Hello,

We make handling machines for food packers and sell them through dealers. Customers keep asking for a large three-arm delta picking robot that also turns the product. It hangs from a frame over two conveyors and moves trays and bags all day. We expect to sell 120 a year.

It must serve a circle 1,600 mm across and at least 350 mm of height over that whole circle, with 15 kg on the tool. We want 10 m/s² with that load anywhere in the area, 5 m/s in the middle, and ±0.2 mm repeatability. The tool must turn endlessly, with 9 Nm, and stand within half a degree once it has stopped.

Our frame has three M16 screws, equally spaced on a 510 mm circle. The robot may weigh 90 kg at most and may rise no more than 350 mm above the frame's mounting face. Grippers fit ISO 9409-1-31.5-4-M5. Our cabinet gives 560 V DC, 24 V, a data bus and two stop channels. Either channel alone must take the torque off, and the arms must then hold the load.

The halls reach 40 °C. The robot is hosed at low pressure with neutral cleaner every day, so water must not stand in it.

Dealers' technicians carry hand tools and no measuring gear. They must be able to change a rod or a motor on site.

The robot without its cabinet should cost us under 15,000 euros to build. We are a machining and stainless welding shop with two fitters. For tooling we can spend 15,000 euros in all, so please don't plan on large dies.

Regards,
Purchasing and product management

The designer's answer:

**What the work asks of the arms**

The hard places are the edges of the working cylinder. There one arm stretches far across while another folds up. I estimate that 15 kg at the rim, together with the moving parts, asks 110 Nm of the worst shoulder at rest and 240 Nm at 10 m/s². In the middle, with the arms level, the 15 kg alone ask only 15 × 9.81 / 3 × 0.49 = 24 Nm. The rim therefore sizes the drives, and speed in the middle sets the gear ratio.

**Link lengths for a 1,600 mm circle**

The shoulders lie 310 mm from the centre. The upper arms are 490 mm, the rods 1,300 mm, and the platform's balls sit 55 mm out. At the rim a rod leans sideways by asin(800/1300) = 38°, inside the 45° that its joints allow. Rods of 1,000 mm would make a more compact robot, but they would lean 53°.

With these links the shoulders go from -53° to +93° over a cylinder 400 mm high. I allow them -55° to +95°.

**Turning the tool from above**

A motor on the platform would be the simplest fourth axis. Its motor, brake, encoder and gearbox weigh about 2.7 kg before any motor housing, over a sixth of the payload, and its cable would flex with every pick. So the fourth drive stands still on the base and turns the tool through a telescopic shaft with two universal joints.

Between its joints the shaft must measure 896 mm at the top centre and 1,523 mm at the bottom rim. That is 627 mm of travel, and it has 657 mm. The two inner yokes lie in one plane, so the tool turns evenly.

A keyed 20 mm shaft with 0.10 mm of play would be loose by 0.10/10 = 0.57°, too much. Instead three outer tubes run in plastic bushes at 27 mm radius, where the same play is 0.21°. An O-ring closes each slit bush on its tube. The gearbox adds 5 arcmin, or 0.08°.

The motor is 210 mm long, and its electronics end 313 mm above the frame's face. The 260 mm shoulder motor would bring that to 363 mm, over the limit. Its 1.6 Nm times 5 gives 8 Nm before losses; I rate the axis at 4.5 Nm, with 9 Nm at peak.

**Shoulder drives**

Each shoulder has a 3.1 Nm servo motor on a bought 50:1 planetary gearbox. That is 155 Nm before losses, about 145 Nm after them. The motor's 11 Nm peak would give 550 Nm, so the drive limits it to the gearbox's 300 Nm.

- A 25:1 gearbox would give only 78 Nm.
- A 100:1 gearbox would turn at 360°/s. At the top of the working height the tool would then reach about 3 m/s.
- At 50:1 the shoulder runs at 700°/s, and the tool reaches 5.9 m/s there and 8.6 m/s with level arms.

The brake holds 4.5 × 50 = 225 Nm, twice the load at rest.

**A thin arm with a thick root**

The arm is a 50 mm tube of 304 stainless steel, welded to a milled hub and a milled cap. At 300 Nm the hub's weld sees 270 Nm. A 2 mm wall has a section modulus of 3,480 mm³ and would carry 78 MPa there. A backed butt weld bears a range of about 41 MPa for ten million cycles. A 6 mm wall, with 8,180 mm³, gives 33 MPa before the rods' sideways pull; with that pull, full acceleration at the rim brings an estimated range of 42 MPa, just too much. So the tube is 8 mm thick at the weld, with 9,650 mm³, which gives 42 × 8,180/9,650 = 36 MPa, and tapers to 2 mm further out.

The cross bar for the elbow's balls is one piece with the cap, so no weld lies where the bar bends. Seven M6 screws and a friction shim hold the hub: 7 × 12.5 kN × 0.5 × 25 mm = 1,090 Nm.

**Rods that come off by hand**

Closed ball joints would need play or adjustment. I use open sockets with acetal liners on 18 mm balls, and a spring unit near each end pulls the pair of rods together. The spring gives 11.6 N/mm × 17 mm, about 200 N. This takes up play and wear, and a technician can spread the rods off their balls. The rods are 20 × 0.8 mm tube, which buckles at 2.5 kN.

The price is a limited grip. I estimate that a socket stays fully seated to about 300 N along its rod. Full load at 10 m/s² asks 180 N in the middle but 500 N at the worst point of the rim.

**A base of cut plate**

A cast body would need patterns. An 8 mm stainless plate with three 10 mm brackets and bent webs needs none, and suits a welding shop. Each frame boss stands over a bracket, so the load doesn't hang on bare plate. Boss tops, collar and gearbox seats are machined after welding, which removes the weld's distortion.

**One motor family**

All four motors share a 70 mm section, shields, encoder and electronics module, so 480 housings a year come from one small extrusion die. The other tooling is two small moulds for the liners and pivot bushes, and the welding jigs. Gearboxes, stators, brakes, encoders and bearings are bought.

Each module holds a control board and a power board. The inverter sits on the aluminium lid, which is its heat sink. One stop channel feeds the brake and carries the return of the gate signals; the other feeds the gate drivers and holds a second switch in the brake's return. All motors are fixed to the base, so no cable flexes.

The platform and tool flange are titanium. It weighs 44% less than stainless steel and doesn't corrode against the steel studs and bearing.

**Assembly and service**

1. Weld and machine the base.
2. Fit gearboxes, adapters and motors, then the arms.
3. Hang the telescope, then the platform.
4. Pin the spring units to each pair of rods, and spread the pair over its balls.

A shoulder motor comes off with four flange screws and one clamp screw. Its brake goes with it, so the arm must be propped first. The technician then lays the arm on a 6 mm gauge pin in the gearbox ring and stores the encoder's count. No measuring is needed.

**Check against the brief**

- Working area: met, 1,600 mm across and 400 mm high.
- 15 kg: the drives hold it at the rim, 110 Nm against 130 Nm at 40 °C. The heat figures are estimates, to be tested. The rms torque of a full working cycle must still be worked out against the 130 Nm.
- 10 m/s² with 15 kg everywhere: missed. The sockets allow it to about 530 mm radius; further out the controller must slow down until step 3 below is done.
- 5 m/s in the middle: missed at 10 m/s², since 1,600 mm allows only √(10 × 1.6) = 4 m/s. The drives give 5.9 m/s sideways at the slowest height, but 5 m/s takes 5²/1.6 = 15.6 m/s². Drives and spring units must be sized for that, or the buyer asked whether 4 m/s will do. Straight up or down the drives give about 3.8 m/s at the top, but 400 mm at 10 m/s² allows only √(10 × 0.4) = 2 m/s.
- ±0.2 mm: to be tested.
- Endless turning with 9 Nm: met as a peak; 4.5 Nm continuously. The buyer has yet to say whether 9 Nm is needed continuously, which would take a higher gear ratio.
- Half a degree at rest: about 0.3° by the sizes, to be tested. Under peak torque the centre tube winds up by up to 0.9°.
- Mass: met by estimate, 79 kg.
- Height above the frame: met, 331 mm, where an elbow stands at the upper end of its travel; the fourth drive ends at 313 mm.
- Frame and tool faces: met, three M16 on 510 mm and four M5 on 31.5 mm.
- Supply and stops: laid out as asked; operation at 560 V is to be tested.
- Holding the load: met, 225 Nm against 110 Nm.
- Washing: missed, as water stands in the tool flange's cup and the spring sleeves until step 4 is done; the rest is to be tested. Some bare aluminium limits it to neutral cleaner.
- Service by hand tools: to be tested. Spare rods must come in pairs matched within 0.1 mm, because the technician can't measure them. The fourth motor still needs a gauge for its zero.
- Volume and tooling: 120 a year needs one extrusion die, two small moulds and welding jigs; the tooling must still be costed against its 15,000 euros, and the assembly hours worked out for two fitters.
- Cost: not yet added up, which must be done against the 15,000 euros before release; served by the shared motor family, the plate base and bought gearboxes.

Weak spots remain. An overload pops the rods off, and nothing tethers them. The shoulders have no buffers, only software limits.

The model that follows has none of these changes yet. Steps 1 to 4 hold up its release.

1. Tether each rod to its arm and to the platform with wire rope, sized for the fall of the full load. It must be unhooked to change a rod.
2. Give each shoulder buffered fixed stops, sized for a runaway arm, that keep the elbow under 350 mm.
3. Fit wider spring units, as the present sleeves are too narrow, that still pull 200 × 500/300 = 333 N on worn liners; test their grip and check that they clear the folded arm. The rods will be too hard to spread by hand, so supply a screw spreader.
4. Drill drains through the wall of the tool flange's cup, at its floor, and through the spring sleeves.

design.py (build123d, millimetres) builds the pieces and their assembly, and ends with product, the parts list, where each made piece names the folder of its shop programs. Its other words: bodies: what moves as one, the first standing still; joins: how the copies of a body hold; joints: a tree, each at 0 in the pose drawn; stops: copies that meet at the end of a range; loops: pins that close a linkage; couples: gears, screws, belts and cables; cables: drawn only; order: each copy with the way it comes from, and how far; show: about six seconds of the product at work; stands: false if it is held, hung or bolted down; mounted: what a wall, door or bench holds; carries: the load of its use; yearly: how many are made in a year; spec: the ratings, loads, sizes and flows of such a product; drives: what moves each axis; tools: tool points with their payload. Part 1 of 3:

FILE: design.py
"""Four-axis delta picking robot: 1600 mm working diameter, 15 kg payload."""
import math

from build123d import *


# ---- Axes and links. In an arm's frame x runs out along the arm and y along its shoulder axis, toward its motor.
ARMS = (-90, 30, 150)
SHOULDER_R, SHOULDER_DROP = 310, 86
UPPER_ARM, ROD, PAIR, WRIST_R = 490, 1300, 112, 55
BALL_DROP = 22  # elbow balls under the axis of the arm tube
SHOULDER_RANGE = [-55, 95]  # what a cylinder 1600 across and 400 high asks; the controller keeps the platform inside it
OTHER_ARMS = 10
PLATFORM_Z = 32  # its balls over the face of the tool flange
SHOULDER_Z = PLATFORM_Z + math.sqrt(ROD**2 - (SHOULDER_R + UPPER_ARM - WRIST_R) ** 2)
TOP = SHOULDER_Z + SHOULDER_DROP
ARM_TILT = math.degrees(math.asin(BALL_DROP / UPPER_ARM))
ELBOW_X = math.sqrt(UPPER_ARM**2 - BALL_DROP**2)

# ---- Threads and fits
PITCH = {3: 0.5, 4: 0.7, 5: 0.8, 6: 1, 8: 1.25, 16: 2}
CLEAR = {3: 3.4, 4: 4.5, 5: 5.5, 6: 6.6}
COUNTERBORE = {3: 6.2, 4: 7.5, 6: 11}
LEAD = 0.5  # lead-in chamfer
SLIP, PILOT_PLAY, BOND, TIGHT, SHRINK_FIT, BUSH_TIGHT, RUBBER_TIGHT = 0.04, 0.1, 0.06, 0.02, 0.08, 0.08, 0.6  # on the diameter
H7_PLAY = 0.02  # of an h7 shaft or pilot in an H7 bore
CUT_GAP, TUBE_GAP = 0.5, 0.3  # of a welded spigot in a laser-cut hole, and in a drawn tube
CORD, GLAND_DEPTH, GLAND_W = 1.5, 1.15, 2.2  # O-rings are squeezed 23% and fill 70% of their grooves
K5, H6 = 0.005, 0.008  # middles of the fits of a bearing: tight on the shaft, sliding in the housing

# ---- Welded base
PLATE_T = 8
LOBE_X, LOBE_Y, LOBE_SIDE, LOBE_CUT, LOBE_R = 392, 229, 35, 123, 50
BOSS_CIRCLE, BOSS_TURN, BOSS_D, BOSS_H, BOSS_HOLE = 510, 11, 36, 15, 25
COLLAR_D, COLLAR_H, COLLAR_HOLE = 70, 9, 64
BRACKET_Y, BRACKET_T, BRACKET_OUT, BRACKET_DOWN = 37, 10, 78, 73
BRACKET_IN = 220  # inner end of the bracket
WEB_T, WEB_H, WEB_X, WEB_Y, WEB_BEND, WEB_R = 6, 100, 183, -8, 60, 10
RING_D = 120
RING_THREAD = 15  # on the side of the gearbox
ZERO_PIN, ZERO_R = 6, 51  # H7 hole for the gauge pin that zeroes the arm, and its distance from the shoulder axis

# ---- Shoulder gearbox, as distances along its axis from the middle plane of the arm
OUTPUT_Y, NOSE_Y, MOUNT_Y, STAGE_Y, ADAPTER_Y, MOTOR_Y = 32, 36, 62, 97, 111, 150
OUTPUT_D, OUTPUT_CIRCLE, OUTPUT_PILOT = 63, 50, 31.5  # ISO 9409-1-50-7-M6
SHIM_T = 0.2  # friction shim between the flange and the arm
FLANGE_Y = OUTPUT_Y + SHIM_T
GEAR_PILOT, GEAR_FLANGE_D, GEAR_FLANGE_T, GEAR_CIRCLE, GEAR_SCREWS, GEAR_D = 90, 118, 7, 109, 16, 92
RING_GEAR, FIRST_RATIO, SECOND_RATIO = 72, 10, 5  # pitch circle and stages
ADAPTER_D, ADAPTER_BORE, ADAPTER_FLANGE, ADAPTER_CIRCLE = 95, 46, 6, 85
CLAMP_Z, CLAMP_Y, ACCESS_D = -8.5, 11, 8  # clamp screw of the input hub, from the motor's face

# ---- Rotary gearbox, as distances from the face of its motor
ROTARY_TURN = 173
ROTARY_D, ROTARY_FACE, ROTARY_ADAPTER_T = 60, -67, 14
ROTARY_PILOT, ROTARY_CIRCLE, ROTARY_RING, ROTARY_RATIO = 40, 52, 48, 5
ROTARY_SHAFT, ROTARY_SHAFT_L, END_THREAD, KEY, KEY_L = 14, 30, 12.5, 5, 20  # centre hole DIN 332 M5, key DIN 6885

# ---- Motors: z runs back from the flange face, the module lies on +y
FRAME, FRAME_CUT, MAIN_L, ROTARY_L, MOTOR_TURN = 70, 5, 260, 210, 135
MOTOR_PILOT, MOTOR_PILOT_H, MOTOR_CIRCLE, SHAFT_D, SHAFT_L = 60, 2.5, 82, 14, 30
SHIELD_T, COVER_T, RECESS_L, RECESS_R, BAND_W, BAND_DEPTH = 10, 6, 40, 5, 8, 0.6
COVER_SCREW = (14, 30.5)
TIE_SCREW, TIE_SEAT, DRIVER_HOLE = (19, 29.5), 4.5, 5.2
STATOR_D, AIR_GAP_D, ROTOR_SEAT, CORE_D, SHIELD_SEAT, REAR_BORE = 60, 34, 20, 57, 59.5, 60
STACK_Z, WINDING, WINDING_D, FRONT_BEARING_Z, REAR_BEARING_Z = 37, 14, 55, 4, 5
INSULATION_D, INSULATION_L = 56, 17  # the sleeve round each end winding stands 3 past it
STACK_BACK, REAR_SHIELD_BACK, REAR_SHIELD_T, BRAKE_L, SHAFT_BACK = 123, 92, 14, 40, 18  # "back": from the rear face
BRAKE_D, BRAKE_BORE, BRAKE_CIRCLE, ENCODER_D, ENCODER_L = 50, 18, 42, 36, 28
BRAKE_KEY, BRAKE_KEY_L, BRAKE_KEY_Z, SHAFT_KEYWAY, HUB_KEYWAY = 3, 12, 8.5, 1.8, 1.4  # DIN 6885 key of the brake's hub, its middle from the brake's face, and the depths of its keyways
BRAKE_SHAFT = 10  # p6 in the hub's H7 bore, which only locates it
REGISTER = 2.5  # depth of the H7 pilots that centre the brake in the bearing shield and the encoder in the brake

# ---- Drive module: x runs back from its front end, z up from the top of the motor
MODULE_L, MODULE_BACK, MODULE_R, BASE_H, LID_TOP = 192, 150, 4, 15, 30
RAMP_L, RAMP_DROP, LID_EDGE, LID_END = 42, 5.5, 3, 5
LID_SCREWS = [(x, side * 30.5) for x in (12, 122, 184) for side in (-1, 1)]
FIELD_X, FIELD_L, FIELD_W, GROOVE_L, GROOVE_W, GROOVE_PITCH, GROOVES = 130, 96, 46, 39, 5.5, 8.5, 5
LABEL_X, LABEL_L, LABEL_W, LAMP = 61, 26, 36, (69, -13)
SOCKET_X, SOCKET_L, SOCKET_W, SOCKET_H = 171, 32, 60, 30
CORNER_R = 3.5  # of milled pockets
FLOOR, POST_H, POST_D, LID_SEAT, CEILING, LOW_CEILING, GASKET_T, LID_LIP = 2.5, 9.5, 6.6, 20, 27, 22, 1.5, 1
BASE_SCREWS = [(x, side * 21) for x in (36, 110) for side in (-1, 1)]
SOCKET_SCREWS, EARTH_STUD, LUG_TURN = [(173, -21.5), (173, 21.5)], (129, -21), 40
WIRE_X, WIRE_D, WINDOW_X, WINDOW_L, WINDOW_W = 62, 22, 177, 10, 34
MOTOR_SEAL, SOCKET_SEAL = (29, 141, 52, 6), (160, 184.5, 54, 5)  # from, to, width and corner of the O-ring loops round all holes in the floor
BOARD_T, CONTROL_X, CONTROL_W, POWER_X, POWER_W = 1.6, (8, 57), 50, (66, 163), 57
CONTROL_POSTS = [(x, side * 21) for x in (24, 46) for side in (-1, 1)]
LEDGES, LEDGE_L, LEDGE_Y, STANDOFF_L = (72, 157), 8, 21, 8  # the power board hangs from ledges in the lid
POWER_POSTS = [(x, side * (LEDGE_Y + CORNER_R)) for x in LEDGES for side in (-1, 1)]
INVERTER_X, INVERTER_SIZE, INVERTER_ROW, INVERTER_SCREW, SINK_SIZE = 109, (23, 36, 3.1), 14, 16, (19, 38)
INVERTER_RISE = STANDOFF_L - INVERTER_SIZE[2]
INVERTER_SCREWS = [(INVERTER_X, side * INVERTER_SCREW) for side in (-1, 1)]
HEADER_X, HEADER_PITCH, MOTOR_HEADER_Y, BUS_HEADER_Y, HEADER_PLUG = 153, 7.62, 8.4, -12.8, 20  # the power plugs' pins and middles, and how far a plug reaches
LINK_X, SUPPLY_Y, BRAKE_Y, ENCODER_Y, STOP_Y = (45.5, 69.8), -17.5, -5.2, 5.7, 14.8  # the link's two sockets, and those along the control board's edge

# ---- Upper arm: x runs out along the tube
ARM_D, HUB_Y, ROOT_X, TUBE_X, CAP_X, CAP_END = 50, 18, 32, 49, 482, 497
ARM_WALL, ROOT_WALL, BUTT, BUTT_TAPER = 2, 8, 25, 60  # the tube is butted: thick at the hub's weld, then tapered
BEVEL, ROOT_FACE = 4, 1  # hub and tube each have half of the weld's 60 degree V, down to a root face that lies on the hub's spigot
COLLAR_X = TUBE_X - BEVEL
HUB_BORE_DEPTH, HUB_BLEND, CAP_FLANK, CAP_EDGE = 6.5, 8, 10, 1.2
HUB_SPIGOT, CAP_BORE, CAP_FLOOR = 3, 26, 4
DOWEL_SEAT, DOWEL_DEPTH, DOWEL_LEAD = 5.97, 8, 0.3  # the 6 h8 dowel is pressed into the hub, and slides into the 6 H7 hole of the gearbox's flange
CROSS_BORE, ARM_VENT_D, ARM_VENT_X = 6.8, 3, 20  # the studs' tapping drill runs through the cross bar, and a vent joins it to the tube
CROSS_H, CROSS_Y, CROSS_BLEND, CROSS_D, CROSS_FILLET, STUD_Y = 16, 30, 5.5, 14, 1, 37  # the cap's cross bar and its round ends
CROSS_STOCK = 1  # on each end of the bar, until the stud's seat is faced

# ---- Ball joints, rods and spring units
BALL_D, NECK_D, STUD_COLLAR, STUD_FLATS = 18, 8, 13, 11
ROD_D, ROD_WALL, ROD_OFFSET, HEAD_R, RING_W, NECK_L, WAIST_D = 20, 0.8, 4.5, 13.5, 10, 45, 16
LINER_T, CROWN_D, CROWN_HOLE, FLAT_END, FLAT_R = 1.5, 15, 6, 15, 8
SKIRT = RING_W / 2 - ROD_OFFSET  # the liner runs on straight past the ball's equator
SOCKET_BORE, SOCKET_FLOOR, STUD_THREAD = 14, 25, 11
PIVOT, PIVOT_D, PIVOT_L, PIVOT_BUSH, PIVOT_FLANGE = 35, 4, 28, 6, 8
PIVOT_MOUTH, PIVOT_SLIT = 7, 1.5
STIRRUP_T, STIRRUP_W, STIRRUP_GAP, STIRRUP_L = 2, 12, 22.2, 20
SLEEVE_D, SLEEVE_L, PLUG_FLANGE, PLUG_FLATS = 14, 62.5, 2, 13
SLEEVE_BORE, SLEEVE_END, PLUG_THREAD, PLUG_PITCH, DRAW_SCREW, WASHER_T = 11.3, 2, 12, 0.75, 65, 1
SPRING_D, SPRING_WIRE, SPRING_COILS, SPRING_FITTED, SPRING_FREE = 11, 2, 16.5, 49, 66  # 200 N as drawn, and 10 mm of stroke to lift a socket over its ball

# ---- Telescope and universal joints
TELESCOPE_TURN, STAR_R, STAR_SLEEVE, GUIDE_SLEEVE, STAR_WAIST, STAR_WEB = 190, 27, 22, 24, 15, 18
FOOT_H, GUIDE_H, TOP_STAR_H, BUFFER_H = 34, 45, 50, 6
BAND_Z, BAND_H, BAND_D, FLUSH_D, FLUSH_Z, FLUSH_TURNS = 21, 6, 22.4, 3, (STAR_WEB / 2, 37), (-70, 0, 70)  # waist and flushing holes of the guide's sleeves
CENTRE_D, CENTRE_WALL, OUTER_STOCK, OUTER_WALL, OUTER_D = 20, 1.5, 16, 1, 15.8  # the outer tubes are ground centreless
STROKE, RUN_OUT, RETRACT = 657, 10, 200  # the stop rings lie so far under the end of the working stroke
EXTEND = STROKE - RETRACT + RUN_OUT
CENTRE_SEAT, CENTRE_PLAY, BUSH_FLANGE, BARB, SLIT, FOOT_FLOOR, TOP_FLOOR, PLUG_HEAD, CENTRE_PLUG = 23, 0.25, 2, 0.35, 2.5, 10, 5, 2, 26
PLUG_HEAD_D = 15.4  # it and its weld stay under the tube's running surface
SLIDE_SEAT, SLIDE_FLOAT, SLIDE_CORD, SLIDE_GROOVE, SLIDE_GROOVE_W = 20, 0.06, 1, 18.3, 1.5  # an O-ring, squeezed 15%, closes each slit bush on its tube
GUIDE_PIN, GUIDE_PIN_L, GUIDE_PIN_SEAT = 5, 28, 29.2
YOKE_D, YOKE_GAP, EAR_W, YOKE_THROAT, YOKE_L, SPIGOT_L, DOWEL_R = 35, 20, 14, 20, 30, 4, 12
SPIGOT_D = CENTRE_D - 2 * CENTRE_WALL - TUBE_GAP + PILOT_PLAY  # seat of a yoke's spigot, which also enters the centre tube
CROSS_PIN, CROSS_PIN_L, BLOCK_W, CUP_D, CUP_L, CUP_FLOOR, NEEDLE_PLAY = 6, 12, 19, 10, 7, 1, 0.005
DRIVE_YOKE_L, DRIVE_D, DRIVE_CIRCLE, DRIVE_FLANGE, DRIVE_HUB_D, DRIVE_HUB_T, DRIVE_PILOT, END_WASHER = 34, 54, 44, 5, 24, 7, 3, 2
UPPER_JOINT_Z, LOWER_JOINT_RISE = TOP - 58, 17
DRIVE_HUB_Z = UPPER_JOINT_Z + DRIVE_YOKE_L - DRIVE_PILOT
DRIVE_HUB_L = TOP + COLLAR_H - 5 - DRIVE_HUB_Z  # up to the shoulder of the gearbox's shaft
LOWER_JOINT_Z = PLATFORM_Z + LOWER_JOINT_RISE
FOOT_Z = LOWER_JOINT_Z + YOKE_L
GUIDE_Z = FOOT_Z + FOOT_H + BUFFER_H + RETRACT
TOP_STAR_Z = GUIDE_Z + GUIDE_H + BUSH_FLANGE + EXTEND + BUFFER_H
CENTRE_L = UPPER_JOINT_Z - YOKE_L - GUIDE_Z - CENTRE_PLUG
OUTER_L = TOP_STAR_Z + TOP_STAR_H - TOP_FLOOR - FOOT_Z - FOOT_FLOOR - 2 * PLUG_HEAD

# ---- Platform: z = 0 is the plane of its balls
PLATFORM_T, PLATFORM_SIDE, LUG_X, LUG_Y, LUG_ROOT = 16, 50, 63, 20, 44
BEARING_BORE, BEARING_D, BEARING_W, BEARING_TOP, LIP_D = 60, 78, 10, 6.5, 74
RETAINER_CIRCLE, RETAINER_TURN, RIM_D, RIM_DEPTH = 90, 39, 82, 0.4
BEARING_BALL, BEARING_BALLS = 4.8, 24
RETAINER_D, RETAINER_T, NIP = 99, 4, 0.3  # the retainer stands off the platform, so that its screws clamp the bearing
FLANGE_Z, FLANGE_D, FLANGE_CIRCLE, FLANGE_PILOT = -PLATFORM_Z, 40, 31.5, 20  # ISO 9409-1-31.5-4-M5

UP = (Align.CENTER, Align.CENTER, Align.MIN)
DOWN = (Align.CENTER, Align.CENTER, Align.MAX)
CUT = Mode.SUBTRACT


def polar(r, angle):
    return r * math.cos(math.radians(angle)), r * math.sin(math.radians(angle))


def bolt_circle(d, count, first=0):
    return [polar(d / 2, first + 360 * k / count) for k in range(count)]


def four(x, y):
    return [(x, y), (-x, y), (-x, -y), (x, -y)]


def turned_by(corners, angles):
    """The corners repeated about the origin."""
    return [(*tuple(Vector(c[:2]).rotate(Axis.Z, a))[:2], *c[2:]) for a in angles for c in corners]


def facing(at, way):
    """The place at a point whose z looks along way."""
    return Location(Plane(origin=at, z_dir=way))


def on_face(points, z, way=1):
    """Places on a face at height z that looks up (1) or down (-1)."""
    return [Pos(x, y, z) * Rot(0 if way > 0 else 180, 0, 0) for x, y in points]


def outline(corners, plane=Plane.XZ):
    """A closed sketch through corners (a, b). A third number chamfers that corner, or rounds it if negative."""
    with BuildSketch(plane) as sketch:
        Polygon(*[c[:2] for c in corners], align=None)
        for a, b, size in (c for c in corners if len(c) > 2):
            corner = sketch.vertices().sort_by_distance((a, b, 0))[0]
            chamfer(corner, size) if size > 0 else fillet(corner, -size)
    return sketch.sketch


def ring_section(bore, d, z0, z1, edge=0):
    corner = (edge,) if edge else ()
    return outline([(bore / 2, z0), (d / 2, z0, *corner), (d / 2, z1, *corner), (bore / 2, z1)])


def tapped(d, depth):
    """A blind thread under z = 0, and the two pitches of drilled hole below it."""
    core, end = round(d - PITCH[d] + 0.01, 1) / 2, -depth - 2 * PITCH[d]
    with BuildPart() as hole:
        revolve(outline([(0, 0), (d / 2, 0), (d / 2, -depth), (core, -depth), (core, end), (0, end)]), Axis.Z)
    return hole.part


def drilled(d, depth):
    """A hole under z = 0 that ends in the drill's point."""
    with BuildPart() as hole:
        revolve(outline([(0, 0), (d / 2, 0), (d / 2, -depth), (0, -depth - 0.3 * d)]), Axis.Z)
    return hole.part


def lead_in(d, size=LEAD):
    """The chamfer at the mouth of a hole under z = 0."""
    with BuildPart() as mouth:
        revolve(outline([(0, 0), (d / 2 + size, 0), (d / 2, -size), (0, -size)]), Axis.Z)
    return mouth.part


def make_ring(bore, d, length, edge=0):
    """A plain ring or a length of tube, standing on z = 0."""
    with BuildPart() as ring:
        revolve(ring_section(bore, d, 0, length, edge), Axis.Z)
    return ring.part


MOTOR_SCREWS = bolt_circle(MOTOR_CIRCLE, 4, 45)
GEAR_HOLES = bolt_circle(GEAR_CIRCLE, GEAR_SCREWS)
HUB_DOWEL, *HUB_SCREWS = bolt_circle(OUTPUT_CIRCLE, 8)
ADAPTER_SCREWS = bolt_circle(ADAPTER_CIRCLE, 8, 22.5)
ROTARY_SCREWS = bolt_circle(ROTARY_CIRCLE, 4)
BRAKE_SCREWS = bolt_circle(BRAKE_CIRCLE, 3, 30)
STAR = bolt_circle(2 * STAR_R, 3)
BOSSES = [polar(BOSS_CIRCLE / 2, a + BOSS_TURN) for a in ARMS]
RETAINER_SCREWS = [polar(RETAINER_CIRCLE / 2, a + side * RETAINER_TURN) for a in (0, 120, 240) for side in (-1, 1)]
DRIVE_SCREWS = bolt_circle(DRIVE_CIRCLE, 4, 45)
ZERO_HOLE = polar(ZERO_R, math.degrees(math.asin((ARM_D + ZERO_PIN) / 2 / ZERO_R)) - ARM_TILT)
WRISTS = [Rot(0, 0, a) * facing((WRIST_R, side * STUD_Y, 0), (0, side, 0)) for a in (0, 120, 240) for side in (-1, 1)]


# ======== Welded base
def make_base_plate():
    notch = (LOBE_Y + LOBE_SIDE / 2) / math.cos(math.radians(30))
    lobe = [(notch, LOBE_SIDE, -4), (LOBE_X, LOBE_SIDE, -3), (LOBE_X, LOBE_Y - LOBE_CUT, -LOBE_R), (LOBE_X - LOBE_CUT, LOBE_Y, -LOBE_R)]
    with BuildPart() as plate:
        extrude(outline(turned_by(lobe, ARMS), Plane.XY), PLATE_T, dir=(0, 0, -1))
        Hole(COLLAR_HOLE / 2)
        with Locations(*BOSSES):
            Hole(BOSS_HOLE / 2)
    return plate.part


def make_bracket():
    top = SHOULDER_DROP - PLATE_T
    side = [(-BRACKET_IN, top), (-BRACKET_IN, top - WEB_H, -10), (-80, -BRACKET_DOWN, -60), (BRACKET_OUT, -BRACKET_DOWN, -BRACKET_DOWN), (BRACKET_OUT, top)]
    with BuildPart() as bracket:
        extrude(outline(side, Plane.XY), BRACKET_T, dir=(0, 0, 1))
        Hole((RING_D + CUT_GAP) / 2)
    return bracket.part


def web_legs():
    """Outside lengths of the web: from its own bracket to the bend, and on to the back of the next bracket."""
    c, s = math.cos(math.radians(WEB_BEND)), math.sin(math.radians(WEB_BEND))
    return BRACKET_Y - WEB_Y, ((WEB_X - WEB_T) * s - WEB_Y * c - BRACKET_Y - BRACKET_T) / c


def make_web():
    """Ties each bracket to the next under the plate. Its long leg ends on the back of the next bracket."""
    short, long = web_legs()
    end = Vector(polar(long, -90 - WEB_BEND))
    inner = end + Vector(polar(WEB_T, 180 - WEB_BEND))
    knee = WEB_T * math.tan(math.radians(WEB_BEND / 2))
    strip = [(0, short), (-WEB_T, short), (-WEB_T, knee, -WEB_R), (inner.X, inner.Y), (end.X, end.Y), (0, 0, -WEB_R - WEB_T)]
    with BuildPart() as web:
        extrude(outline(strip, Plane.XY), WEB_H, dir=(0, 0, 1))
    return web.part


def ring_blank(face_stock=0, bore_stock=0):
    """The gearbox ring as turned, with what is cut off it after welding."""
    r, bore, face, mount = RING_D / 2, GEAR_PILOT / 2 - bore_stock, BRACKET_Y - 2, MOUNT_Y + face_stock
    return outline([(bore, face, LEAD + bore_stock), (r + 2, face, 1), (r + 2, BRACKET_Y), (r, BRACKET_Y), (r, mount, LEAD + face_stock), (bore, mount, 1 + face_stock + bore_stock)])


def make_gearbox_ring():
    """With a gauge pin in the reamed hole, the flat under the hub's neck lies on that pin when the arm stands at 0."""
    with BuildPart() as ring:
        revolve(ring_blank(), Axis.Z)
        with Locations(*on_face(GEAR_HOLES, BRACKET_Y - 2, -1)):
            CounterBoreHole(5 / 2, CLEAR[5] / 2, MOUNT_Y - RING_THREAD - BRACKET_Y + 2)
        with Locations(ZERO_HOLE):
            Hole(ZERO_PIN / 2)
    return ring.part


def make_mounting_boss():
    """Tapped M16 for the frame of the cell."""
    r, spigot = BOSS_D / 2, (BOSS_HOLE - CUT_GAP) / 2
    with BuildPart() as boss:
        revolve(outline([(8, -6), (spigot, -6, LEAD), (spigot, 0), (r + 1.5, 0), (r + 1.5, 2), (r, 3.5), (r, BOSS_H, -4), (8, BOSS_H)]), Axis.Z)
    return boss.part


def make_collar():
    r, spigot, bore = COLLAR_D / 2, (COLLAR_HOLE - CUT_GAP) / 2, ROTARY_PILOT / 2
    with BuildPart() as collar:
        revolve(outline([(bore, -PLATE_T, LEAD), (spigot, -PLATE_T, LEAD), (spigot, 0), (r, 0), (r, COLLAR_H, 4), (bore, COLLAR_H, LEAD)]), Axis.Z)
        with Locations(*ROTARY_SCREWS):
            Hole(CLEAR[5] / 2)
    return collar.part


# ======== Bought planetary gearboxes. Gears are drawn at their pitch circles
OUTPUT_BEARINGS = (45, 59)
SECOND_STAGE, FIRST_STAGE = (73.5, 14), (94.5, 9)  # start and face width


def stage(ring, ratio):
    """Sun, planet and planet-circle diameters."""
    sun = ring / (ratio - 1)
    return sun, (ring - sun) / 2, (ring + sun) / 2


def make_gear_housing():
    pilot, flange, back = (GEAR_PILOT - SLIP) / 2, GEAR_FLANGE_D / 2, MOUNT_Y + GEAR_FLANGE_T
    with BuildPart() as housing:
        revolve(outline([(43, NOSE_Y), (pilot, NOSE_Y, LEAD), (pilot, MOUNT_Y), (flange, MOUNT_Y), (flange, back, LEAD), (GEAR_D / 2, back), (GEAR_D / 2, STAGE_Y),
                         (RING_GEAR / 2, STAGE_Y), (RING_GEAR / 2, back), (39, back), (39, NOSE_Y + 7), (43, NOSE_Y + 7)]), Axis.Z)
        with Locations(*GEAR_HOLES):
            Hole(CLEAR[5] / 2)
    return housing.part


def make_gear_input_housing():
    pilot = (ADAPTER_BORE - SLIP) / 2
    with BuildPart() as housing:
        revolve(outline([(RING_GEAR / 2, STAGE_Y), (ADAPTER_D / 2, STAGE_Y, 1.5), (ADAPTER_D / 2, ADAPTER_Y), (pilot, ADAPTER_Y), (pilot, ADAPTER_Y + 15, LEAD),
                         (16, ADAPTER_Y + 15), (16, ADAPTER_Y + 7), (13, ADAPTER_Y + 7), (13, ADAPTER_Y - 6), (RING_GEAR / 2, ADAPTER_Y - 6)]), Axis.Z)
        revolve(ring_section(ADAPTER_BORE - 2.4, ADAPTER_BORE + 1, ADAPTER_Y + 3, ADAPTER_Y + 5.2), Axis.Z, mode=CUT)  # O-ring groove
        with Locations(*on_face(ADAPTER_SCREWS, ADAPTER_Y)):
            Cylinder(4 / 2, 12, align=DOWN, mode=CUT)
    return housing.part


def make_gear_output():
    r, web = OUTPUT_D / 2, SECOND_STAGE[0] - 0.5
    with BuildPart() as output:
        revolve(outline([(0, FLANGE_Y + 6), (OUTPUT_PILOT / 2, FLANGE_Y + 6), (OUTPUT_PILOT / 2, FLANGE_Y, LEAD), (r, FLANGE_Y, LEAD), (r, OUTPUT_BEARINGS[0] - 0.1), (29.97, OUTPUT_BEARINGS[0] - 0.1),
                         (29.97, web - 3.9), (32.5, web - 3.9), (32.5, web), (0, web)]), Axis.Z)
        with Locations(*on_face(bolt_circle(stage(RING_GEAR, SECOND_RATIO)[2], 4), web)):
            Cylinder(5, SECOND_STAGE[1] + 1, align=UP)
        with Locations(*on_face(HUB_SCREWS, FLANGE_Y)):
            Cylinder(6 / 2, 15, align=UP, mode=CUT)
        with Locations((*HUB_DOWEL, FLANGE_Y)):
            Cylinder(6 / 2, 7, align=UP, mode=CUT)
    return output.part


def make_gear_carrier():
    """First-stage planet carrier with the sun of the second stage."""
    sun, web = stage(RING_GEAR, SECOND_RATIO)[0] / 2, FIRST_STAGE[0] - 0.5
    with BuildPart() as carrier:
        revolve(outline([(0, SECOND_STAGE[0]), (sun, SECOND_STAGE[0]), (sun, web - 5), (28, web - 5), (28, web), (0, web)]), Axis.Z)
        with Locations(*on_face(bolt_circle(stage(RING_GEAR, FIRST_RATIO)[2], 3), web)):
            Cylinder(5, FIRST_STAGE[1] + 1, align=UP)
    return carrier.part


def make_planet(ring, ratio, width):
    return make_ring(10, stage(ring, ratio)[1] - 0.3, width, LEAD)


def make_input_hub(sun, end):
    """Sun pinion with the slit hub that clamps the motor shaft."""
    bore = SHAFT_D / 2
    with BuildPart() as hub:
        revolve(outline([(0, end), (sun / 2, end), (sun / 2, -33), (9.97, -33), (9.97, CLAMP_Z - 4.5), (16, CLAMP_Z - 4.5), (16, CLAMP_Z + 4.5), (bore, CLAMP_Z + 4.5, LEAD),
                         (bore, -SHAFT_L - 1), (0, -SHAFT_L - 1)]), Axis.Z)
        with Locations((0, 10, CLAMP_Z)):
            Box(1.2, 20, 14, mode=CUT)
        with Locations(facing((4, CLAMP_Y, CLAMP_Z), (1, 0, 0))):
            Cylinder(ACCESS_D / 2 - 0.25, 14, align=UP, mode=CUT)
            Cylinder(CLEAR[4] / 2, 4, align=DOWN, mode=CUT)
            Cylinder(4 / 2, 20, align=DOWN, mode=CUT)
    return hub.part


def make_lip_seal(shaft, d, width):
    """Drawn free: its lip is 1.5 mm smaller than the shaft."""
    r = shaft / 2
    with BuildPart() as seal:
        revolve(outline([(r + 0.3, 0), (d / 2, 0), (d / 2, width), (d / 2 - 1.5, width), (d / 2 - 1.5, 1.5), (r + 1.5, 1.5), (r + 1.5, width - 1), (r + 0.3, width - 1), (r - 0.75, width - 1.8)]), Axis.Z)
    return seal.part


def make_rotary_gear_housing():
    r, pilot, face, back = ROTARY_D / 2, (ROTARY_PILOT - SLIP) / 2, ROTARY_FACE, -ROTARY_ADAPTER_T
    with BuildPart() as housing:
        revolve(outline([(15, face - 3), (pilot, face - 3, LEAD), (pilot, face), (r, face, LEAD), (r, back, LEAD), (pilot, back), (pilot, back + 1.5, LEAD), (18, back + 1.5), (18, back - 1),
                         (16, back - 1), (16, -34), (ROTARY_RING / 2, -34), (ROTARY_RING / 2, -52), (17.5, -52), (17.5, face + 1), (15, face + 1)]), Axis.Z)
        with Locations(*on_face(ROTARY_SCREWS, face)):
            Cylinder(5 / 2, 10, align=UP, mode=CUT)
        with Locations(*on_face(ROTARY_SCREWS, back)):
            Cylinder(4 / 2, 11, align=DOWN, mode=CUT)
    return housing.part


ROTARY_END = ROTARY_FACE - 5 - ROTARY_SHAFT_L


def make_rotary_gear_output():
    shoulder, r = ROTARY_FACE - 5, (ROTARY_SHAFT - H7_PLAY) / 2
    with BuildPart() as output:
        revolve(outline([(0, ROTARY_END), (r, ROTARY_END, 1), (r, shoulder), (8.47, shoulder), (8.47, -51.9), (11, -51.9), (11, -51), (21, -51), (21, -46), (0, -46)]), Axis.Z)
        with Locations(*on_face(bolt_circle(stage(ROTARY_RING, ROTARY_RATIO)[2], 3), -46)):
            Cylinder(5, 10, align=UP)
        with BuildSketch(Plane.YZ.offset(ROTARY_SHAFT / 2 - 3)):
            with Locations((0, shoulder - 15)):
                SlotOverall(KEY_L, KEY, rotation=90)
        extrude(amount=KEY, mode=CUT)
        with Locations((0, 0, ROTARY_END)):
            Cylinder(5 / 2, END_THREAD, align=UP, mode=CUT)
    return output.part


def make_key(size=KEY, length=KEY_L):
    with BuildPart() as key:
        with BuildSketch(Plane.YZ):
            SlotOverall(length, size, rotation=90)
        extrude(amount=size)
    return key.part


def adapter_section():
    """z = 0 is the motor's face."""
    r, bore, foot = ADAPTER_D / 2, ADAPTER_BORE / 2, ADAPTER_Y - MOTOR_Y
    return outline([(bore, foot, 1), (r, foot, LEAD), (r, 0, LEAD), (MOTOR_PILOT / 2, 0, LEAD), (MOTOR_PILOT / 2, -3), (bore, -3)])


def make_motor_adapter():
    r, foot = ADAPTER_D / 2, ADAPTER_Y - MOTOR_Y
    with BuildPart() as adapter:
        revolve(adapter_section(), Axis.Z)
        with BuildSketch():
            Circle(r + 1)
            Rectangle(FRAME, FRAME, mode=CUT)
        extrude(amount=foot + ADAPTER_FLANGE, mode=CUT)
        with Locations(*ADAPTER_SCREWS):
            Hole(CLEAR[4] / 2)
        with Locations(*MOTOR_SCREWS):
            add(tapped(5, 12), mode=CUT)
        with Locations(facing((0, CLAMP_Y, CLAMP_Z), (1, 0, 0))):
            Cylinder(ACCESS_D / 2, FRAME, align=UP, mode=CUT)
    return adapter.part


def frame_section(cut):
    return outline([(x, y, cut) for x, y in four(FRAME / 2, FRAME / 2)], Plane.XY)


def make_rotary_adapter():
    bore, foot = ROTARY_PILOT / 2, -ROTARY_ADAPTER_T
    with BuildPart() as adapter:
        extrude(frame_section(3), ROTARY_ADAPTER_T, dir=(0, 0, -1))
        revolve(outline([(0, foot), (bore + LEAD, foot), (bore, foot + LEAD), (bore, -3), (MOTOR_PILOT / 2, -3), (MOTOR_PILOT / 2, -LEAD), (MOTOR_PILOT / 2 + LEAD, 0), (0, 0)]), Axis.Z, mode=CUT)
        with Locations(*on_face(ROTARY_SCREWS, -3)):
            CounterBoreHole(CLEAR[4] / 2, COUNTERBORE[4] / 2, 4)
        with Locations(*MOTOR_SCREWS):
            Hole(5 / 2)
        with Locations(facing((0, CLAMP_Y, CLAMP_Z), (1, 0, 0))):
            Cylinder(ACCESS_D / 2, FRAME, align=UP, mode=CUT)
    return adapter.part


def make_push_plug(d, length, head_d, head_h):
    """Head on z = 0, stem below."""
    with BuildPart() as plug:
        revolve(outline([(0, -length), (d / 2, -length, LEAD), (d / 2, 0), (head_d / 2, 0), (head_d / 2, head_h, -0.4 * min(head_h, 5)), (0, head_h)]), Axis.Z)
    return plug.part


SHIELD_GROOVE = SHIELD_T + 3.5  # for an O-ring 57 x 1.5
BORE_CLIP_Z, BORE_CLIP_D, BORE_CLIP_T, BORE_CLIP_GROOVE = FRONT_BEARING_Z + 11, 37, 1.5, 1.6  # DIN 472, 35 mm bore
SHIELD_END = STACK_Z - WINDING - 4.5  # 3 mm of air are left to the end winding when stack and winding are at their longest


def make_front_shield():
    pilot, spigot, seat, bore = (MOTOR_PILOT - PILOT_PLAY) / 2, (STATOR_D - SLIP) / 2, FRONT_BEARING_Z, (35 + H6) / 2
    with BuildPart() as shield:
        extrude(frame_section(3), SHIELD_T, dir=(0, 0, 1))
        revolve(outline([(0, -MOTOR_PILOT_H), (pilot, -MOTOR_PILOT_H, LEAD), (pilot, 1), (spigot, SHIELD_T - 1), (spigot, SHIELD_END, LEAD), (0, SHIELD_END)]), Axis.Z)
        revolve(outline([(0, -MOTOR_PILOT_H), (15 + LEAD, -MOTOR_PILOT_H), (15, LEAD - MOTOR_PILOT_H), (15, 5 - MOTOR_PILOT_H), (13, 5 - MOTOR_PILOT_H),  # lip seal 15 x 30 x 5
                         (13, seat), (bore, seat), (bore, SHIELD_END - LEAD), (bore + LEAD, SHIELD_END), (0, SHIELD_END)]), Axis.Z, mode=CUT)  # bearing 6202
        revolve(ring_section(30, BORE_CLIP_D, BORE_CLIP_Z, BORE_CLIP_Z + BORE_CLIP_GROOVE), Axis.Z, mode=CUT)
        revolve(ring_section(2 * (spigot - GLAND_DEPTH), FRAME, SHIELD_GROOVE - GLAND_W / 2, SHIELD_GROOVE + GLAND_W / 2), Axis.Z, mode=CUT)
        with Locations(*MOTOR_SCREWS):
            Hole(CLEAR[5] / 2)
        with Locations(*on_face(four(*TIE_SCREW), 0, -1)):
            CounterBoreHole(CLEAR[4] / 2, COUNTERBORE[4] / 2, TIE_SEAT)
        with Locations(facing((0, FRAME / 2, SHIELD_T / 2), (0, 1, 0))):  # earth screw
            add(tapped(4, 9.5), mode=CUT)
    return shield.part


def make_bore_clip():
    with BuildPart() as clip:
        with BuildSketch():
            Circle(BORE_CLIP_D / 2)
            with Locations((0.6, 0)):
                Circle(BORE_CLIP_D / 2 - 2.8, mode=CUT)
            with Locations(*[(14.6, side * 4) for side in (-1, 1)]):
                Circle(2.5)
                Circle(1.25, mode=CUT)
            Rectangle(BORE_CLIP_D, 4, align=(Align.MIN, Align.CENTER), mode=CUT)
        extrude(amount=BORE_CLIP_T)
    return clip.part


FLUTES, RECESSES = (180, 270), (0, 90)  # the corners away from the module are fluted all along, the others only behind the flange


def screw_room(turn, z=0):
    """Room for the head of a flange screw."""
    a = MOTOR_SCREWS[0][0] - RECESS_R - 0.2
    return outline(turned_by([(a, a, -RECESS_R - 0.2), (FRAME, a), (FRAME, FRAME), (a, FRAME)], [turn]), Plane.XY.offset(z))


def housing_section():
    """The extrusion: two cut corners with a way for the driver, two fluted ones, and a sunk band along each flank."""
    half, band = FRAME / 2, BAND_W / 2
    flank = [(half, -half, FRAME_CUT), (half, -band - 1), (half - BAND_DEPTH, -band), (half - BAND_DEPTH, band), (half, band + 1), (half, half, FRAME_CUT)]
    with BuildSketch() as section:
        add(outline(turned_by(flank, (0, 180)), Plane.XY))
        add([screw_room(turn) for turn in FLUTES], mode=CUT)
        Circle(CORE_D / 2, mode=CUT)
        with Locations(*MOTOR_SCREWS[:2]):
            Circle(DRIVER_HOLE / 2, mode=CUT)
    return section.sketch


def housing_bore(length):
    """The stator and the bearing shield each stop on a shoulder of the core. The shield is free in the bore until it reaches its seat."""
    front, rear, r, back = SHIELD_T, length - COVER_T, (STATOR_D + BOND) / 2, REAR_BORE / 2
    shoulder, seat = length - REAR_SHIELD_BACK, SHIELD_SEAT / 2
    return outline([(0, front), (r + LEAD, front), (r, front + LEAD), (r, length - STACK_BACK), (CORE_D / 2 - 1, length - STACK_BACK), (CORE_D / 2 - 1, shoulder),
                    (seat, shoulder), (seat, shoulder + REAR_SHIELD_T + REGISTER), (back, shoulder + REAR_SHIELD_T + REGISTER + 1), (back, rear - 1), (back + LEAD, rear), (0, rear)])


def make_motor_housing(length=MAIN_L):
    module = length - MODULE_BACK
    with BuildPart() as housing:
        extrude(Pos(0, 0, SHIELD_T) * housing_section(), length - SHIELD_T - COVER_T, dir=(0, 0, 1))
        revolve(housing_bore(length), Axis.Z, mode=CUT)
        for turn in RECESSES:
            extrude(screw_room(turn, SHIELD_T), RECESS_L, dir=(0, 0, 1), mode=CUT)
        with Locations(*on_face(four(*TIE_SCREW), SHIELD_T, -1)):
            add(tapped(4, 12), mode=CUT)
        with Locations(*on_face(four(*COVER_SCREW), length - COVER_T)):
            add(tapped(4, 12), mode=CUT)
        with Locations(*[facing((y, FRAME / 2, module + x), (0, 1, 0)) for x, y in (*BASE_SCREWS, EARTH_STUD)]):
            add(tapped(4, 9), mode=CUT)
        with Locations(facing((0, 0, module + WIRE_X), (0, 1, 0))):
            Cylinder(WIRE_D / 2, FRAME, align=UP, mode=CUT)
    return housing.part


def make_rotary_motor_housing():
    return make_motor_housing(ROTARY_L)


NOTCH_W, NOTCH_Y = 16, 22  # way for the winding leads through the bearing shield


def make_bearing_shield():
    """Bearing 6001 floats in it; a wave washer on the brake's face preloads both bearings. The brake's register is turned with the bearing's seat."""
    r, seat, floor, rim = (SHIELD_SEAT + SHRINK_FIT) / 2, (28 + TIGHT) / 2, REAR_BEARING_Z - 0.5, REAR_SHIELD_T + REGISTER
    with BuildPart() as shield:
        revolve(outline([(12, 0, LEAD), (r, 0, 0.3), (r, rim, LEAD), (BRAKE_D / 2, rim, LEAD), (BRAKE_D / 2, REAR_SHIELD_T), (seat, REAR_SHIELD_T, LEAD), (seat, floor), (12, floor)]), Axis.Z)
        with Locations(*BRAKE_SCREWS):
            Hole(3 / 2)
        with Locations((0, NOTCH_Y)):
            Box(NOTCH_W, r, rim, align=(Align.CENTER, Align.MIN, Align.MIN), mode=CUT)
    return shield.part


COVER_GROOVE = (-4.6, -2.4)  # for an O-ring 57 x 1.5


def make_rear_cover():
    spigot, (low, high) = (REAR_BORE - PILOT_PLAY) / 2, COVER_GROOVE
    with BuildPart() as cover:
        extrude(frame_section(FRAME_CUT), COVER_T, dir=(0, 0, 1))
        for turn in FLUTES:
            extrude(screw_room(turn), COVER_T, dir=(0, 0, 1), mode=CUT)
        chamfer(cover.faces().sort_by(Axis.Z)[-1].edges(), 0.6)
        revolve(outline([(spigot - 4, 0), (spigot - 4, -7), (spigot, -7, LEAD), (spigot, low), (spigot - GLAND_DEPTH, low), (spigot - GLAND_DEPTH, high), (spigot, high), (spigot, 0)]), Axis.Z)
        with Locations(*four(*COVER_SCREW)):
            Hole(CLEAR[4] / 2)
        with Locations(*MOTOR_SCREWS[:2]):
            Hole(DRIVER_HOLE / 2)
    return cover.part


def shaft_steps(length):
    """Diameter and end of each step, from the front: output, seal and bearing, shoulder, collar, rotor, shoulder, bearing, brake, encoder."""
    shield = length - REAR_SHIELD_BACK
    return [(SHAFT_D - 0.01, -MOTOR_PILOT_H - 1), (15 + K5, BORE_CLIP_Z), (20, STACK_Z - 6), (24, STACK_Z), (ROTOR_SEAT - BOND, length - STACK_BACK), (16, shield + REAR_BEARING_Z), (12 + K5, shield + REAR_SHIELD_T),
            (BRAKE_SHAFT + TIGHT, shield + REAR_SHIELD_T + BRAKE_L), (7.98, length - SHAFT_BACK)]


def stepped_shaft(steps):
    corners, z, last = [(0, -SHAFT_L)], -SHAFT_L, 0
    for d, end in steps:
        corners[-1] += (0.3,) if d < last else (-0.5,) if z == STACK_Z - 6 else ()
        corners += [(d / 2, z, 0.3) if d > last else (d / 2, z), (d / 2, end)]
        z, last = end, d
    corners[-1] += (0.3,)
    with BuildPart() as shaft:
        revolve(outline(corners + [(0, z)]), Axis.Z)
        with Locations((0, 0, z)):
            add(tapped(3, 8), mode=CUT)
    return shaft.part


def brake_key_seat(length):
    """The middle of the keyway's floor."""
    return BRAKE_SHAFT / 2 - SHAFT_KEYWAY, 0, length - REAR_SHIELD_BACK + REAR_SHIELD_T + BRAKE_KEY_Z


def make_motor_shaft(length=MAIN_L):
    with BuildPart() as shaft:
        add(stepped_shaft(shaft_steps(length)))
        with Locations(brake_key_seat(length)):
            add(make_key(BRAKE_KEY, BRAKE_KEY_L), mode=CUT)
    return shaft.part


def make_rotary_motor_shaft():
    return make_motor_shaft(ROTARY_L)


def make_stator(length):
    """Laminations with an end winding at each side."""
    end, bore, r, coil = length - STACK_BACK, AIR_GAP_D / 2, STATOR_D / 2, WINDING_D / 2
    with BuildPart() as stator:
        revolve(outline([(bore, STACK_Z), (bore + 1.5, STACK_Z), (bore + 1.5, STACK_Z - WINDING, -3), (coil, STACK_Z - WINDING, -3), (coil, STACK_Z), (r, STACK_Z),
                         (r, end), (coil, end), (coil, end + WINDING, -3), (bore + 1.5, end + WINDING, -3), (bore + 1.5, end), (bore, end)]), Axis.Z)
    return stator.part


def make_rotor(length):
    return make_ring(ROTOR_SEAT, AIR_GAP_D - 1, length - STACK_BACK - STACK_Z, LEAD)


def make_bearing_rings(bore, d, width):
    race = round(bore + 0.32 * (d - bore), 1)
    return make_ring(bore, race, width), make_ring(race + 0.5, d, width, 0.3)


def make_brake():
    """Magnet body, armature and plates round the pack of friction discs."""
    bore, r = BRAKE_BORE / 2, (BRAKE_D - H7_PLAY) / 2
    with BuildPart() as brake:
        revolve(outline([(bore, 0), (r, 0, 0.3), (r, BRAKE_L), (bore, BRAKE_L, 0.3), (bore, 8.2), (18.3, 8.2), (18.3, 3.8), (bore, 3.8)]), Axis.Z)
        with Locations(*BRAKE_SCREWS):
            Hole(CLEAR[3] / 2)
    return brake.part


def make_brake_disc():
    bore = BRAKE_SHAFT / 2
    with BuildPart() as disc:
        revolve(outline([(bore, 1), (8.5, 1), (8.5, 4), (18, 4), (18, 8), (8.5, 8), (8.5, 16), (bore, 16)]), Axis.Z)
        Box(bore + HUB_KEYWAY, BRAKE_KEY, BRAKE_L, align=(Align.MIN, Align.CENTER, Align.MIN), mode=CUT)
    return disc.part


ENCODER_SHAFT = REAR_SHIELD_BACK - REAR_SHIELD_T - BRAKE_L - SHAFT_BACK


def make_encoder():
    r, bore, pilot = ENCODER_D / 2, 6.25, (BRAKE_BORE - H7_PLAY) / 2
    with BuildPart() as encoder:
        revolve(outline([(bore, -REGISTER), (pilot, -REGISTER, 0.3), (pilot, 0), (BRAKE_D / 2, 0), (BRAKE_D / 2, 2), (r, 2), (r, ENCODER_L, 1),
                         (bore, ENCODER_L), (bore, 13.3), (15, 13.3), (15, 11.7), (bore, 11.7)]), Axis.Z)
        with Locations(*BRAKE_SCREWS):
            Hole(CLEAR[3] / 2)
    return encoder.part


def make_encoder_disc():
    with BuildPart() as disc:
        revolve(outline([(4, 1), (6, 1), (6, 12), (14, 12), (14, 13), (6, 13), (6, ENCODER_SHAFT + 2), (1.7, ENCODER_SHAFT + 2), (1.7, ENCODER_SHAFT), (4, ENCODER_SHAFT)]), Axis.Z)
    return disc.part


# ======== Drive modules
def module_outline(z=0, inset=0):
    return outline([(MODULE_L / 2 + x, y, inset - MODULE_R) for x, y in four(MODULE_L / 2 - inset, FRAME / 2 - inset)], Plane.XY.offset(z))

ROOM_WIDE, ROOM_NARROW = FRAME / 2 - 5, FRAME / 2 - 9


def module_room(z, start=5, ledges=False):
    """The room inside, which steps in round the lid's screws and, over the power board, round its ledges."""
    (front, _), _, (middle, _), _, (rear, _), _ = LID_SCREWS
    wide, narrow = ROOM_WIDE, ROOM_NARROW
    ledge = [[(x - LEDGE_L / 2, wide), (x - LEDGE_L / 2, LEDGE_Y), (x + LEDGE_L / 2, LEDGE_Y), (x + LEDGE_L / 2, wide)] * ledges for x in LEDGES]
    side = [(start, narrow), (front + 3, narrow), (front + 9, wide)] if start < front else [(start, wide)]
    side += [*ledge[0], (middle - 10, wide), (middle - 4, narrow), (middle + 4, narrow), (middle + 10, wide), *ledge[1], (rear - 10, wide), (rear - 4, narrow), (MODULE_L - 5, narrow)]
    return outline([(x, -y, -CORNER_R) for x, y in side] + [(x, y, -CORNER_R) for x, y in side[::-1]], Plane.XY.offset(z))


def seal_loop(start, end, width, corner, grown=0):
    with BuildSketch() as loop:
        with Locations(((start + end) / 2, 0)):
            RectangleRounded(end - start + 2 * grown, width + 2 * grown, corner + grown)
    return loop.sketch


def seal_groove(loop):
    return seal_loop(*loop, GLAND_W / 2) - seal_loop(*loop, -GLAND_W / 2)


POST_THREAD, LEDGE_THREAD, SINK_THREAD = 5.5, 7, 6


def make_module_base():
    with BuildPart() as base:
        extrude(module_outline(), BASE_H, dir=(0, 0, 1))
        extrude(module_room(FLOOR), BASE_H, dir=(0, 0, 1), mode=CUT)
        with Locations(*CONTROL_POSTS):
            Cylinder(POST_D / 2, POST_H, align=UP)
        with Locations(*on_face(CONTROL_POSTS, POST_H)):
            add(tapped(3, POST_THREAD), mode=CUT)
        with Locations(*on_face(LID_SCREWS, BASE_H)):
            add(tapped(3, 9), mode=CUT)
        with Locations(*BASE_SCREWS, *SOCKET_SCREWS, EARTH_STUD):
            Hole(CLEAR[4] / 2)
        with Locations((WIRE_X, 0)):
            Hole(WIRE_D / 2)
        for loop in (MOTOR_SEAL, SOCKET_SEAL):
            extrude(seal_groove(loop), GLAND_DEPTH, dir=(0, 0, 1), mode=CUT)
        with BuildSketch():
            with Locations((WINDOW_X, 0)):
                RectangleRounded(WINDOW_L, WINDOW_W, CORNER_R)
        extrude(amount=FLOOR, mode=CUT)
    return base.part


RAMP_R = (RAMP_L**2 + RAMP_DROP**2) / (2 * RAMP_DROP)
BOARD_TOP = POST_H + BOARD_T
SINK_Z = BOARD_TOP + STANDOFF_L
GROOVE_CENTRES = [(FIELD_X + row * (GROOVE_L + 6) / 2, (k - (GROOVES - 1) / 2) * GROOVE_PITCH) for row in (-1, 1) for k in range(GROOVES)]
FIELD_DEPTH, GROOVE_DEPTH, LAMP_D, NICHE_W = 0.5, 1.5, 3, 6.6


def make_module_lid():
    """It is the heat sink, and carries the power stage: the inverter's seat and the board's four ledges lie in one plane."""
    with BuildPart() as lid:
        extrude(module_outline(BASE_H), LID_TOP - BASE_H, dir=(0, 0, 1))
        with BuildSketch(Plane.XZ):  # curved nose and bevelled tail
            with BuildLine():
                RadiusArc((0, LID_TOP - RAMP_DROP), (RAMP_L, LID_TOP), RAMP_R)
                Polyline((RAMP_L, LID_TOP), (MODULE_L - LID_END, LID_TOP), (MODULE_L, LID_TOP - LID_END), (MODULE_L, 0), (0, 0), (0, LID_TOP - RAMP_DROP))
            make_face()
        extrude(amount=FRAME, both=True, mode=Mode.INTERSECT)
        extrude(outline([(-FRAME / 2, 0), (FRAME / 2, 0), (FRAME / 2, LID_TOP, LID_EDGE), (-FRAME / 2, LID_TOP, LID_EDGE)], Plane.YZ), MODULE_L, dir=(1, 0, 0), mode=Mode.INTERSECT)
        extrude(module_outline(BASE_H, LID_LIP), GLAND_DEPTH, dir=(0, 0, 1), mode=CUT)  # the lip round the gasket stops on the base
        extrude(module_room(BASE_H), SINK_Z - BASE_H, dir=(0, 0, 1), mode=CUT)
        extrude(module_room(BASE_H, ledges=True), LOW_CEILING - BASE_H, dir=(0, 0, 1), mode=CUT)
        extrude(module_room(BASE_H, RAMP_L, ledges=True), CEILING - BASE_H, dir=(0, 0, 1), mode=CUT)
        with BuildSketch(Plane.XY.offset(SINK_Z)):  # takes the inverter's heat to the ribs
            with Locations((INVERTER_X, 0)):
                RectangleRounded(*SINK_SIZE, 3)
        extrude(amount=CEILING - SINK_Z)
        for points, depth in ((INVERTER_SCREWS, SINK_THREAD), (POWER_POSTS, LEDGE_THREAD)):
            with Locations(*on_face(points, SINK_Z, -1)):
                add(tapped(3, depth), mode=CUT)
        with BuildSketch(Plane.XY.offset(LID_TOP)):
            with Locations((FIELD_X, 0)):
                RectangleRounded(FIELD_L, FIELD_W, CORNER_R)
            with Locations((LABEL_X, 0)):
                RectangleRounded(LABEL_L, LABEL_W, CORNER_R)
        extrude(amount=-FIELD_DEPTH, mode=CUT)
        with BuildSketch(Plane.XY.offset(LID_TOP)):
            with Locations(*GROOVE_CENTRES):
                SlotOverall(GROOVE_L, GROOVE_W)
        extrude(amount=-GROOVE_DEPTH, mode=CUT)
        with BuildSketch(Plane.XY.offset(LID_SEAT)):  # the screws' niches are open to the sides, and drain
            with Locations(*[(x, y + math.copysign(NICHE_W, y)) for x, y in LID_SCREWS]):
                SlotCenterToCenter(2 * NICHE_W, NICHE_W, rotation=90)
        extrude(amount=LID_TOP - LID_SEAT, mode=CUT)
        with Locations(*LID_SCREWS):
            Hole(CLEAR[3] / 2)
        with Locations(LAMP):
            Hole(LAMP_D / 2)
    return lid.part


def make_lid_gasket():
    with BuildPart() as gasket:
        extrude(module_outline(0, LID_LIP + 0.3), GASKET_T, dir=(0, 0, 1))
        extrude(module_room(0), GASKET_T, dir=(0, 0, 1), mode=CUT)
        with Locations(*LID_SCREWS):
            Hole(CLEAR[3] / 2)
    return gasket.part


def make_board(side, posts):
    """side: the corners along one long edge."""
    with BuildPart() as board:
        extrude(outline([(x, -y, -2) for x, y in side] + [(x, y, -2) for x, y in side[::-1]], Plane.XY), BOARD_T, dir=(0, 0, 1))
        with Locations(*posts):
            Hole(3.2 / 2)
    return board.part


def make_control_board():
    return make_board([(x, CONTROL_W / 2) for x in CONTROL_X], CONTROL_POSTS)


def make_power_board():
    middle, wide, narrow = LID_SCREWS[2][0], POWER_W / 2, ROOM_NARROW - 1
    return make_board([(POWER_X[0], wide), (middle - 10, wide), (middle - 5, narrow), (middle + 5, narrow), (middle + 10, wide), (POWER_X[1], wide)], POWER_POSTS)


def make_inverter():
    """It has a slot for a screw in each end. Its two rows of pins are drawn as two strips"""
    width, length, height = INVERTER_SIZE
    with BuildPart() as inverter:
        with Locations((0, 0, INVERTER_RISE)):
            Box(width, length, height, align=UP)
            Box(2 * INVERTER_ROW, length - 1, 0.5, align=UP)
        with Locations((-INVERTER_ROW, 0), (INVERTER_ROW, 0)):
            Box(0.5, length - 1, INVERTER_RISE + 0.5, align=UP)
        with BuildSketch():
            with Locations(*[(0, side * (INVERTER_SCREW + 2)) for side in (-1, 1)]):
                SlotCenterToCenter(4, 3.2, rotation=90)
        extrude(amount=STANDOFF_L, mode=CUT)
    return inverter.part


STANDOFF_THREAD = 6


def make_standoff():
    with BuildPart() as standoff:
        with BuildSketch():
            RegularPolygon(5.5 / 2, 6, major_radius=False)
        extrude(amount=STANDOFF_L)
        Cylinder(3 / 2, STANDOFF_L + STANDOFF_THREAD, align=UP)
        Cylinder(3 / 2, STANDOFF_THREAD, align=UP, mode=CUT)
    return standoff.part


LUG_T, LUG_L, LUG_BARREL = 0.8, 12, 3.6


def make_earth_lug():
    with BuildPart() as lug:
        with BuildSketch():
            Circle(4)
            Rectangle(LUG_L, LUG_BARREL, align=(Align.MIN, Align.CENTER))
            Circle(4.3 / 2, mode=CUT)
        extrude(amount=LUG_T)
        with Locations(facing((LUG_L, 0, LUG_BARREL / 2 + 0.1), (1, 0, 0))):
            Cylinder(LUG_BARREL / 2, 6, align=DOWN)
    return lug.part


VENT, VENT_D = (SOCKET_X + SOCKET_L / 2, -16, -14), 6
LATCH_STUDS, LATCH_D, LATCH_L = [facing((SOCKET_X, side * SOCKET_W / 2, -16), (0, side, 0)) for side in (-1, 1)], 3, 5  # the plug's lever hooks on them


def make_hybrid_socket():
    """Takes the hybrid cable's keyed plug from below. Its waist lets the driver pass to the motor's flange screws.
    Each pin stands in a 4.5 mm well of the insert, its tip 4 mm down, where no finger reaches it."""
    with BuildPart() as socket:
        with BuildSketch():
            with Locations((SOCKET_X, 0)):
                RectangleRounded(SOCKET_L, SOCKET_W, 4)
        extrude(amount=8 - SOCKET_H)
        with BuildSketch():
            with Locations((SOCKET_X - 1, 0)):
                RectangleRounded(SOCKET_L - 4, SOCKET_W - 6, 3)
        extrude(amount=-SOCKET_H)
        with Locations(*[(SOCKET_X, side * SOCKET_W / 2, MOTOR_SCREWS[0][1] - FRAME / 2) for side in (-1, 1)]):
            Box(SOCKET_L, 8, DRIVER_HOLE + 1, mode=CUT)
        mouth = [(SOCKET_X - 1 + x, y, 5 if x > 0 < y else -2) for x, y in four(10, 24)]
        extrude(outline(mouth, Plane.XY.offset(-SOCKET_H)), 12, dir=(0, 0, 1), mode=CUT)
        with BuildSketch(Plane.XY.offset(12 - SOCKET_H)):
            with Locations((SOCKET_X - 1, 0)):
                RectangleRounded(15, 42, 3)
                with GridLocations(8, 7, 2, 6):
                    Circle(4.5 / 2, mode=CUT)
        extrude(amount=-11)
        with Locations((SOCKET_X - 1, 0, 12 - SOCKET_H)):
            with GridLocations(8, 7, 2, 6):
                Cylinder(1, 7, align=DOWN)
        with Locations(*SOCKET_SCREWS):
            Cylinder(4 / 2, 10, align=DOWN, mode=CUT)
        with Locations(facing(VENT, (1, 0, 0))):
            Cylinder(VENT_D / 2, 5, align=DOWN, mode=CUT)
        with Locations(*LATCH_STUDS):
            Cylinder(LATCH_D / 2, LATCH_L, align=DOWN, mode=CUT)
    return socket.part


# ======== Upper arms
ARM_BORE, ROOT_BORE = ARM_D - 2 * ARM_WALL, ARM_D - 2 * ROOT_WALL
ROOT_R = ROOT_BORE / 2 + ROOT_FACE


def hub_cheek():
    """The disc on the gearbox flange and its neck, seen along the shoulder axis."""
    with BuildSketch(Plane.XZ.offset(-HUB_Y)) as cheek:
        Circle(OUTPUT_D / 2)
        Rectangle(COLLAR_X, ARM_D, align=(Align.MIN, Align.CENTER))
        fillet([v for v in cheek.vertices() if 0 < v.X < OUTPUT_D / 2], 12)
    return cheek.sketch


def make_arm_hub():
    spigot, pilot = (ROOT_BORE - TUBE_GAP) / 2, (OUTPUT_PILOT - PILOT_PLAY) / 2
    with BuildPart() as hub:
        extrude(hub_cheek(), OUTPUT_Y - HUB_Y, dir=(0, 1, 0))
        with BuildSketch(Plane.YZ.offset(ROOT_X)):
            Circle(ARM_D / 2)
            Rectangle(OUTPUT_Y, ARM_D, align=(Align.MIN, Align.CENTER))
        extrude(amount=COLLAR_X - ROOT_X)
        blend = [(ROOT_X - HUB_BLEND - 1, HUB_Y + 1), (ROOT_X - HUB_BLEND - 1, HUB_Y), (ROOT_X, HUB_Y, -HUB_BLEND), (ROOT_X, HUB_Y - HUB_BLEND - 1), (ROOT_X + 1, HUB_Y - HUB_BLEND - 1), (ROOT_X + 1, HUB_Y + 1)]
        extrude(outline(blend, Plane.XY), ARM_D / 2, both=True)
        revolve(outline([(COLLAR_X, 0), (COLLAR_X, ARM_D / 2), (TUBE_X, ROOT_R), (TUBE_X, spigot), (TUBE_X + HUB_SPIGOT, spigot, LEAD), (TUBE_X + HUB_SPIGOT, 0)]), Axis.X)
        revolve(outline([(0, OUTPUT_Y), (pilot, OUTPUT_Y), (pilot, OUTPUT_Y + 4, LEAD), (0, OUTPUT_Y + 4)], Plane.XY), Axis.Y)
        with Locations(*[facing((x, HUB_Y, z), (0, -1, 0)) for x, z in HUB_SCREWS]):
            CounterBoreHole(CLEAR[6] / 2, COUNTERBORE[6] / 2, HUB_BORE_DEPTH)
        with Locations(facing((HUB_DOWEL[0], OUTPUT_Y, 0), (0, 1, 0))):
            Cylinder(DOWEL_SEAT / 2, DOWEL_DEPTH, align=DOWN, mode=CUT)
            add(lead_in(DOWEL_SEAT, DOWEL_LEAD), mode=CUT)
    return hub.part


def make_friction_shim():
    with BuildPart() as shim:
        add(make_ring(OUTPUT_PILOT + 2 * LEAD, OUTPUT_D - 2 * LEAD, SHIM_T))
        with Locations(HUB_DOWEL, *HUB_SCREWS):
            Hole(CLEAR[6] / 2)
    return shim.part


def make_arm_tube():
    length, r = CAP_X - TUBE_X, ARM_D / 2
    with BuildPart() as tube:
        revolve(outline([(ROOT_BORE / 2, 0), (ROOT_R, 0), (r, BEVEL), (r, length), (ARM_BORE / 2, length), (ARM_BORE / 2, BUTT + BUTT_TAPER), (ROOT_BORE / 2, BUTT)]), Axis.Z)
    return tube.part
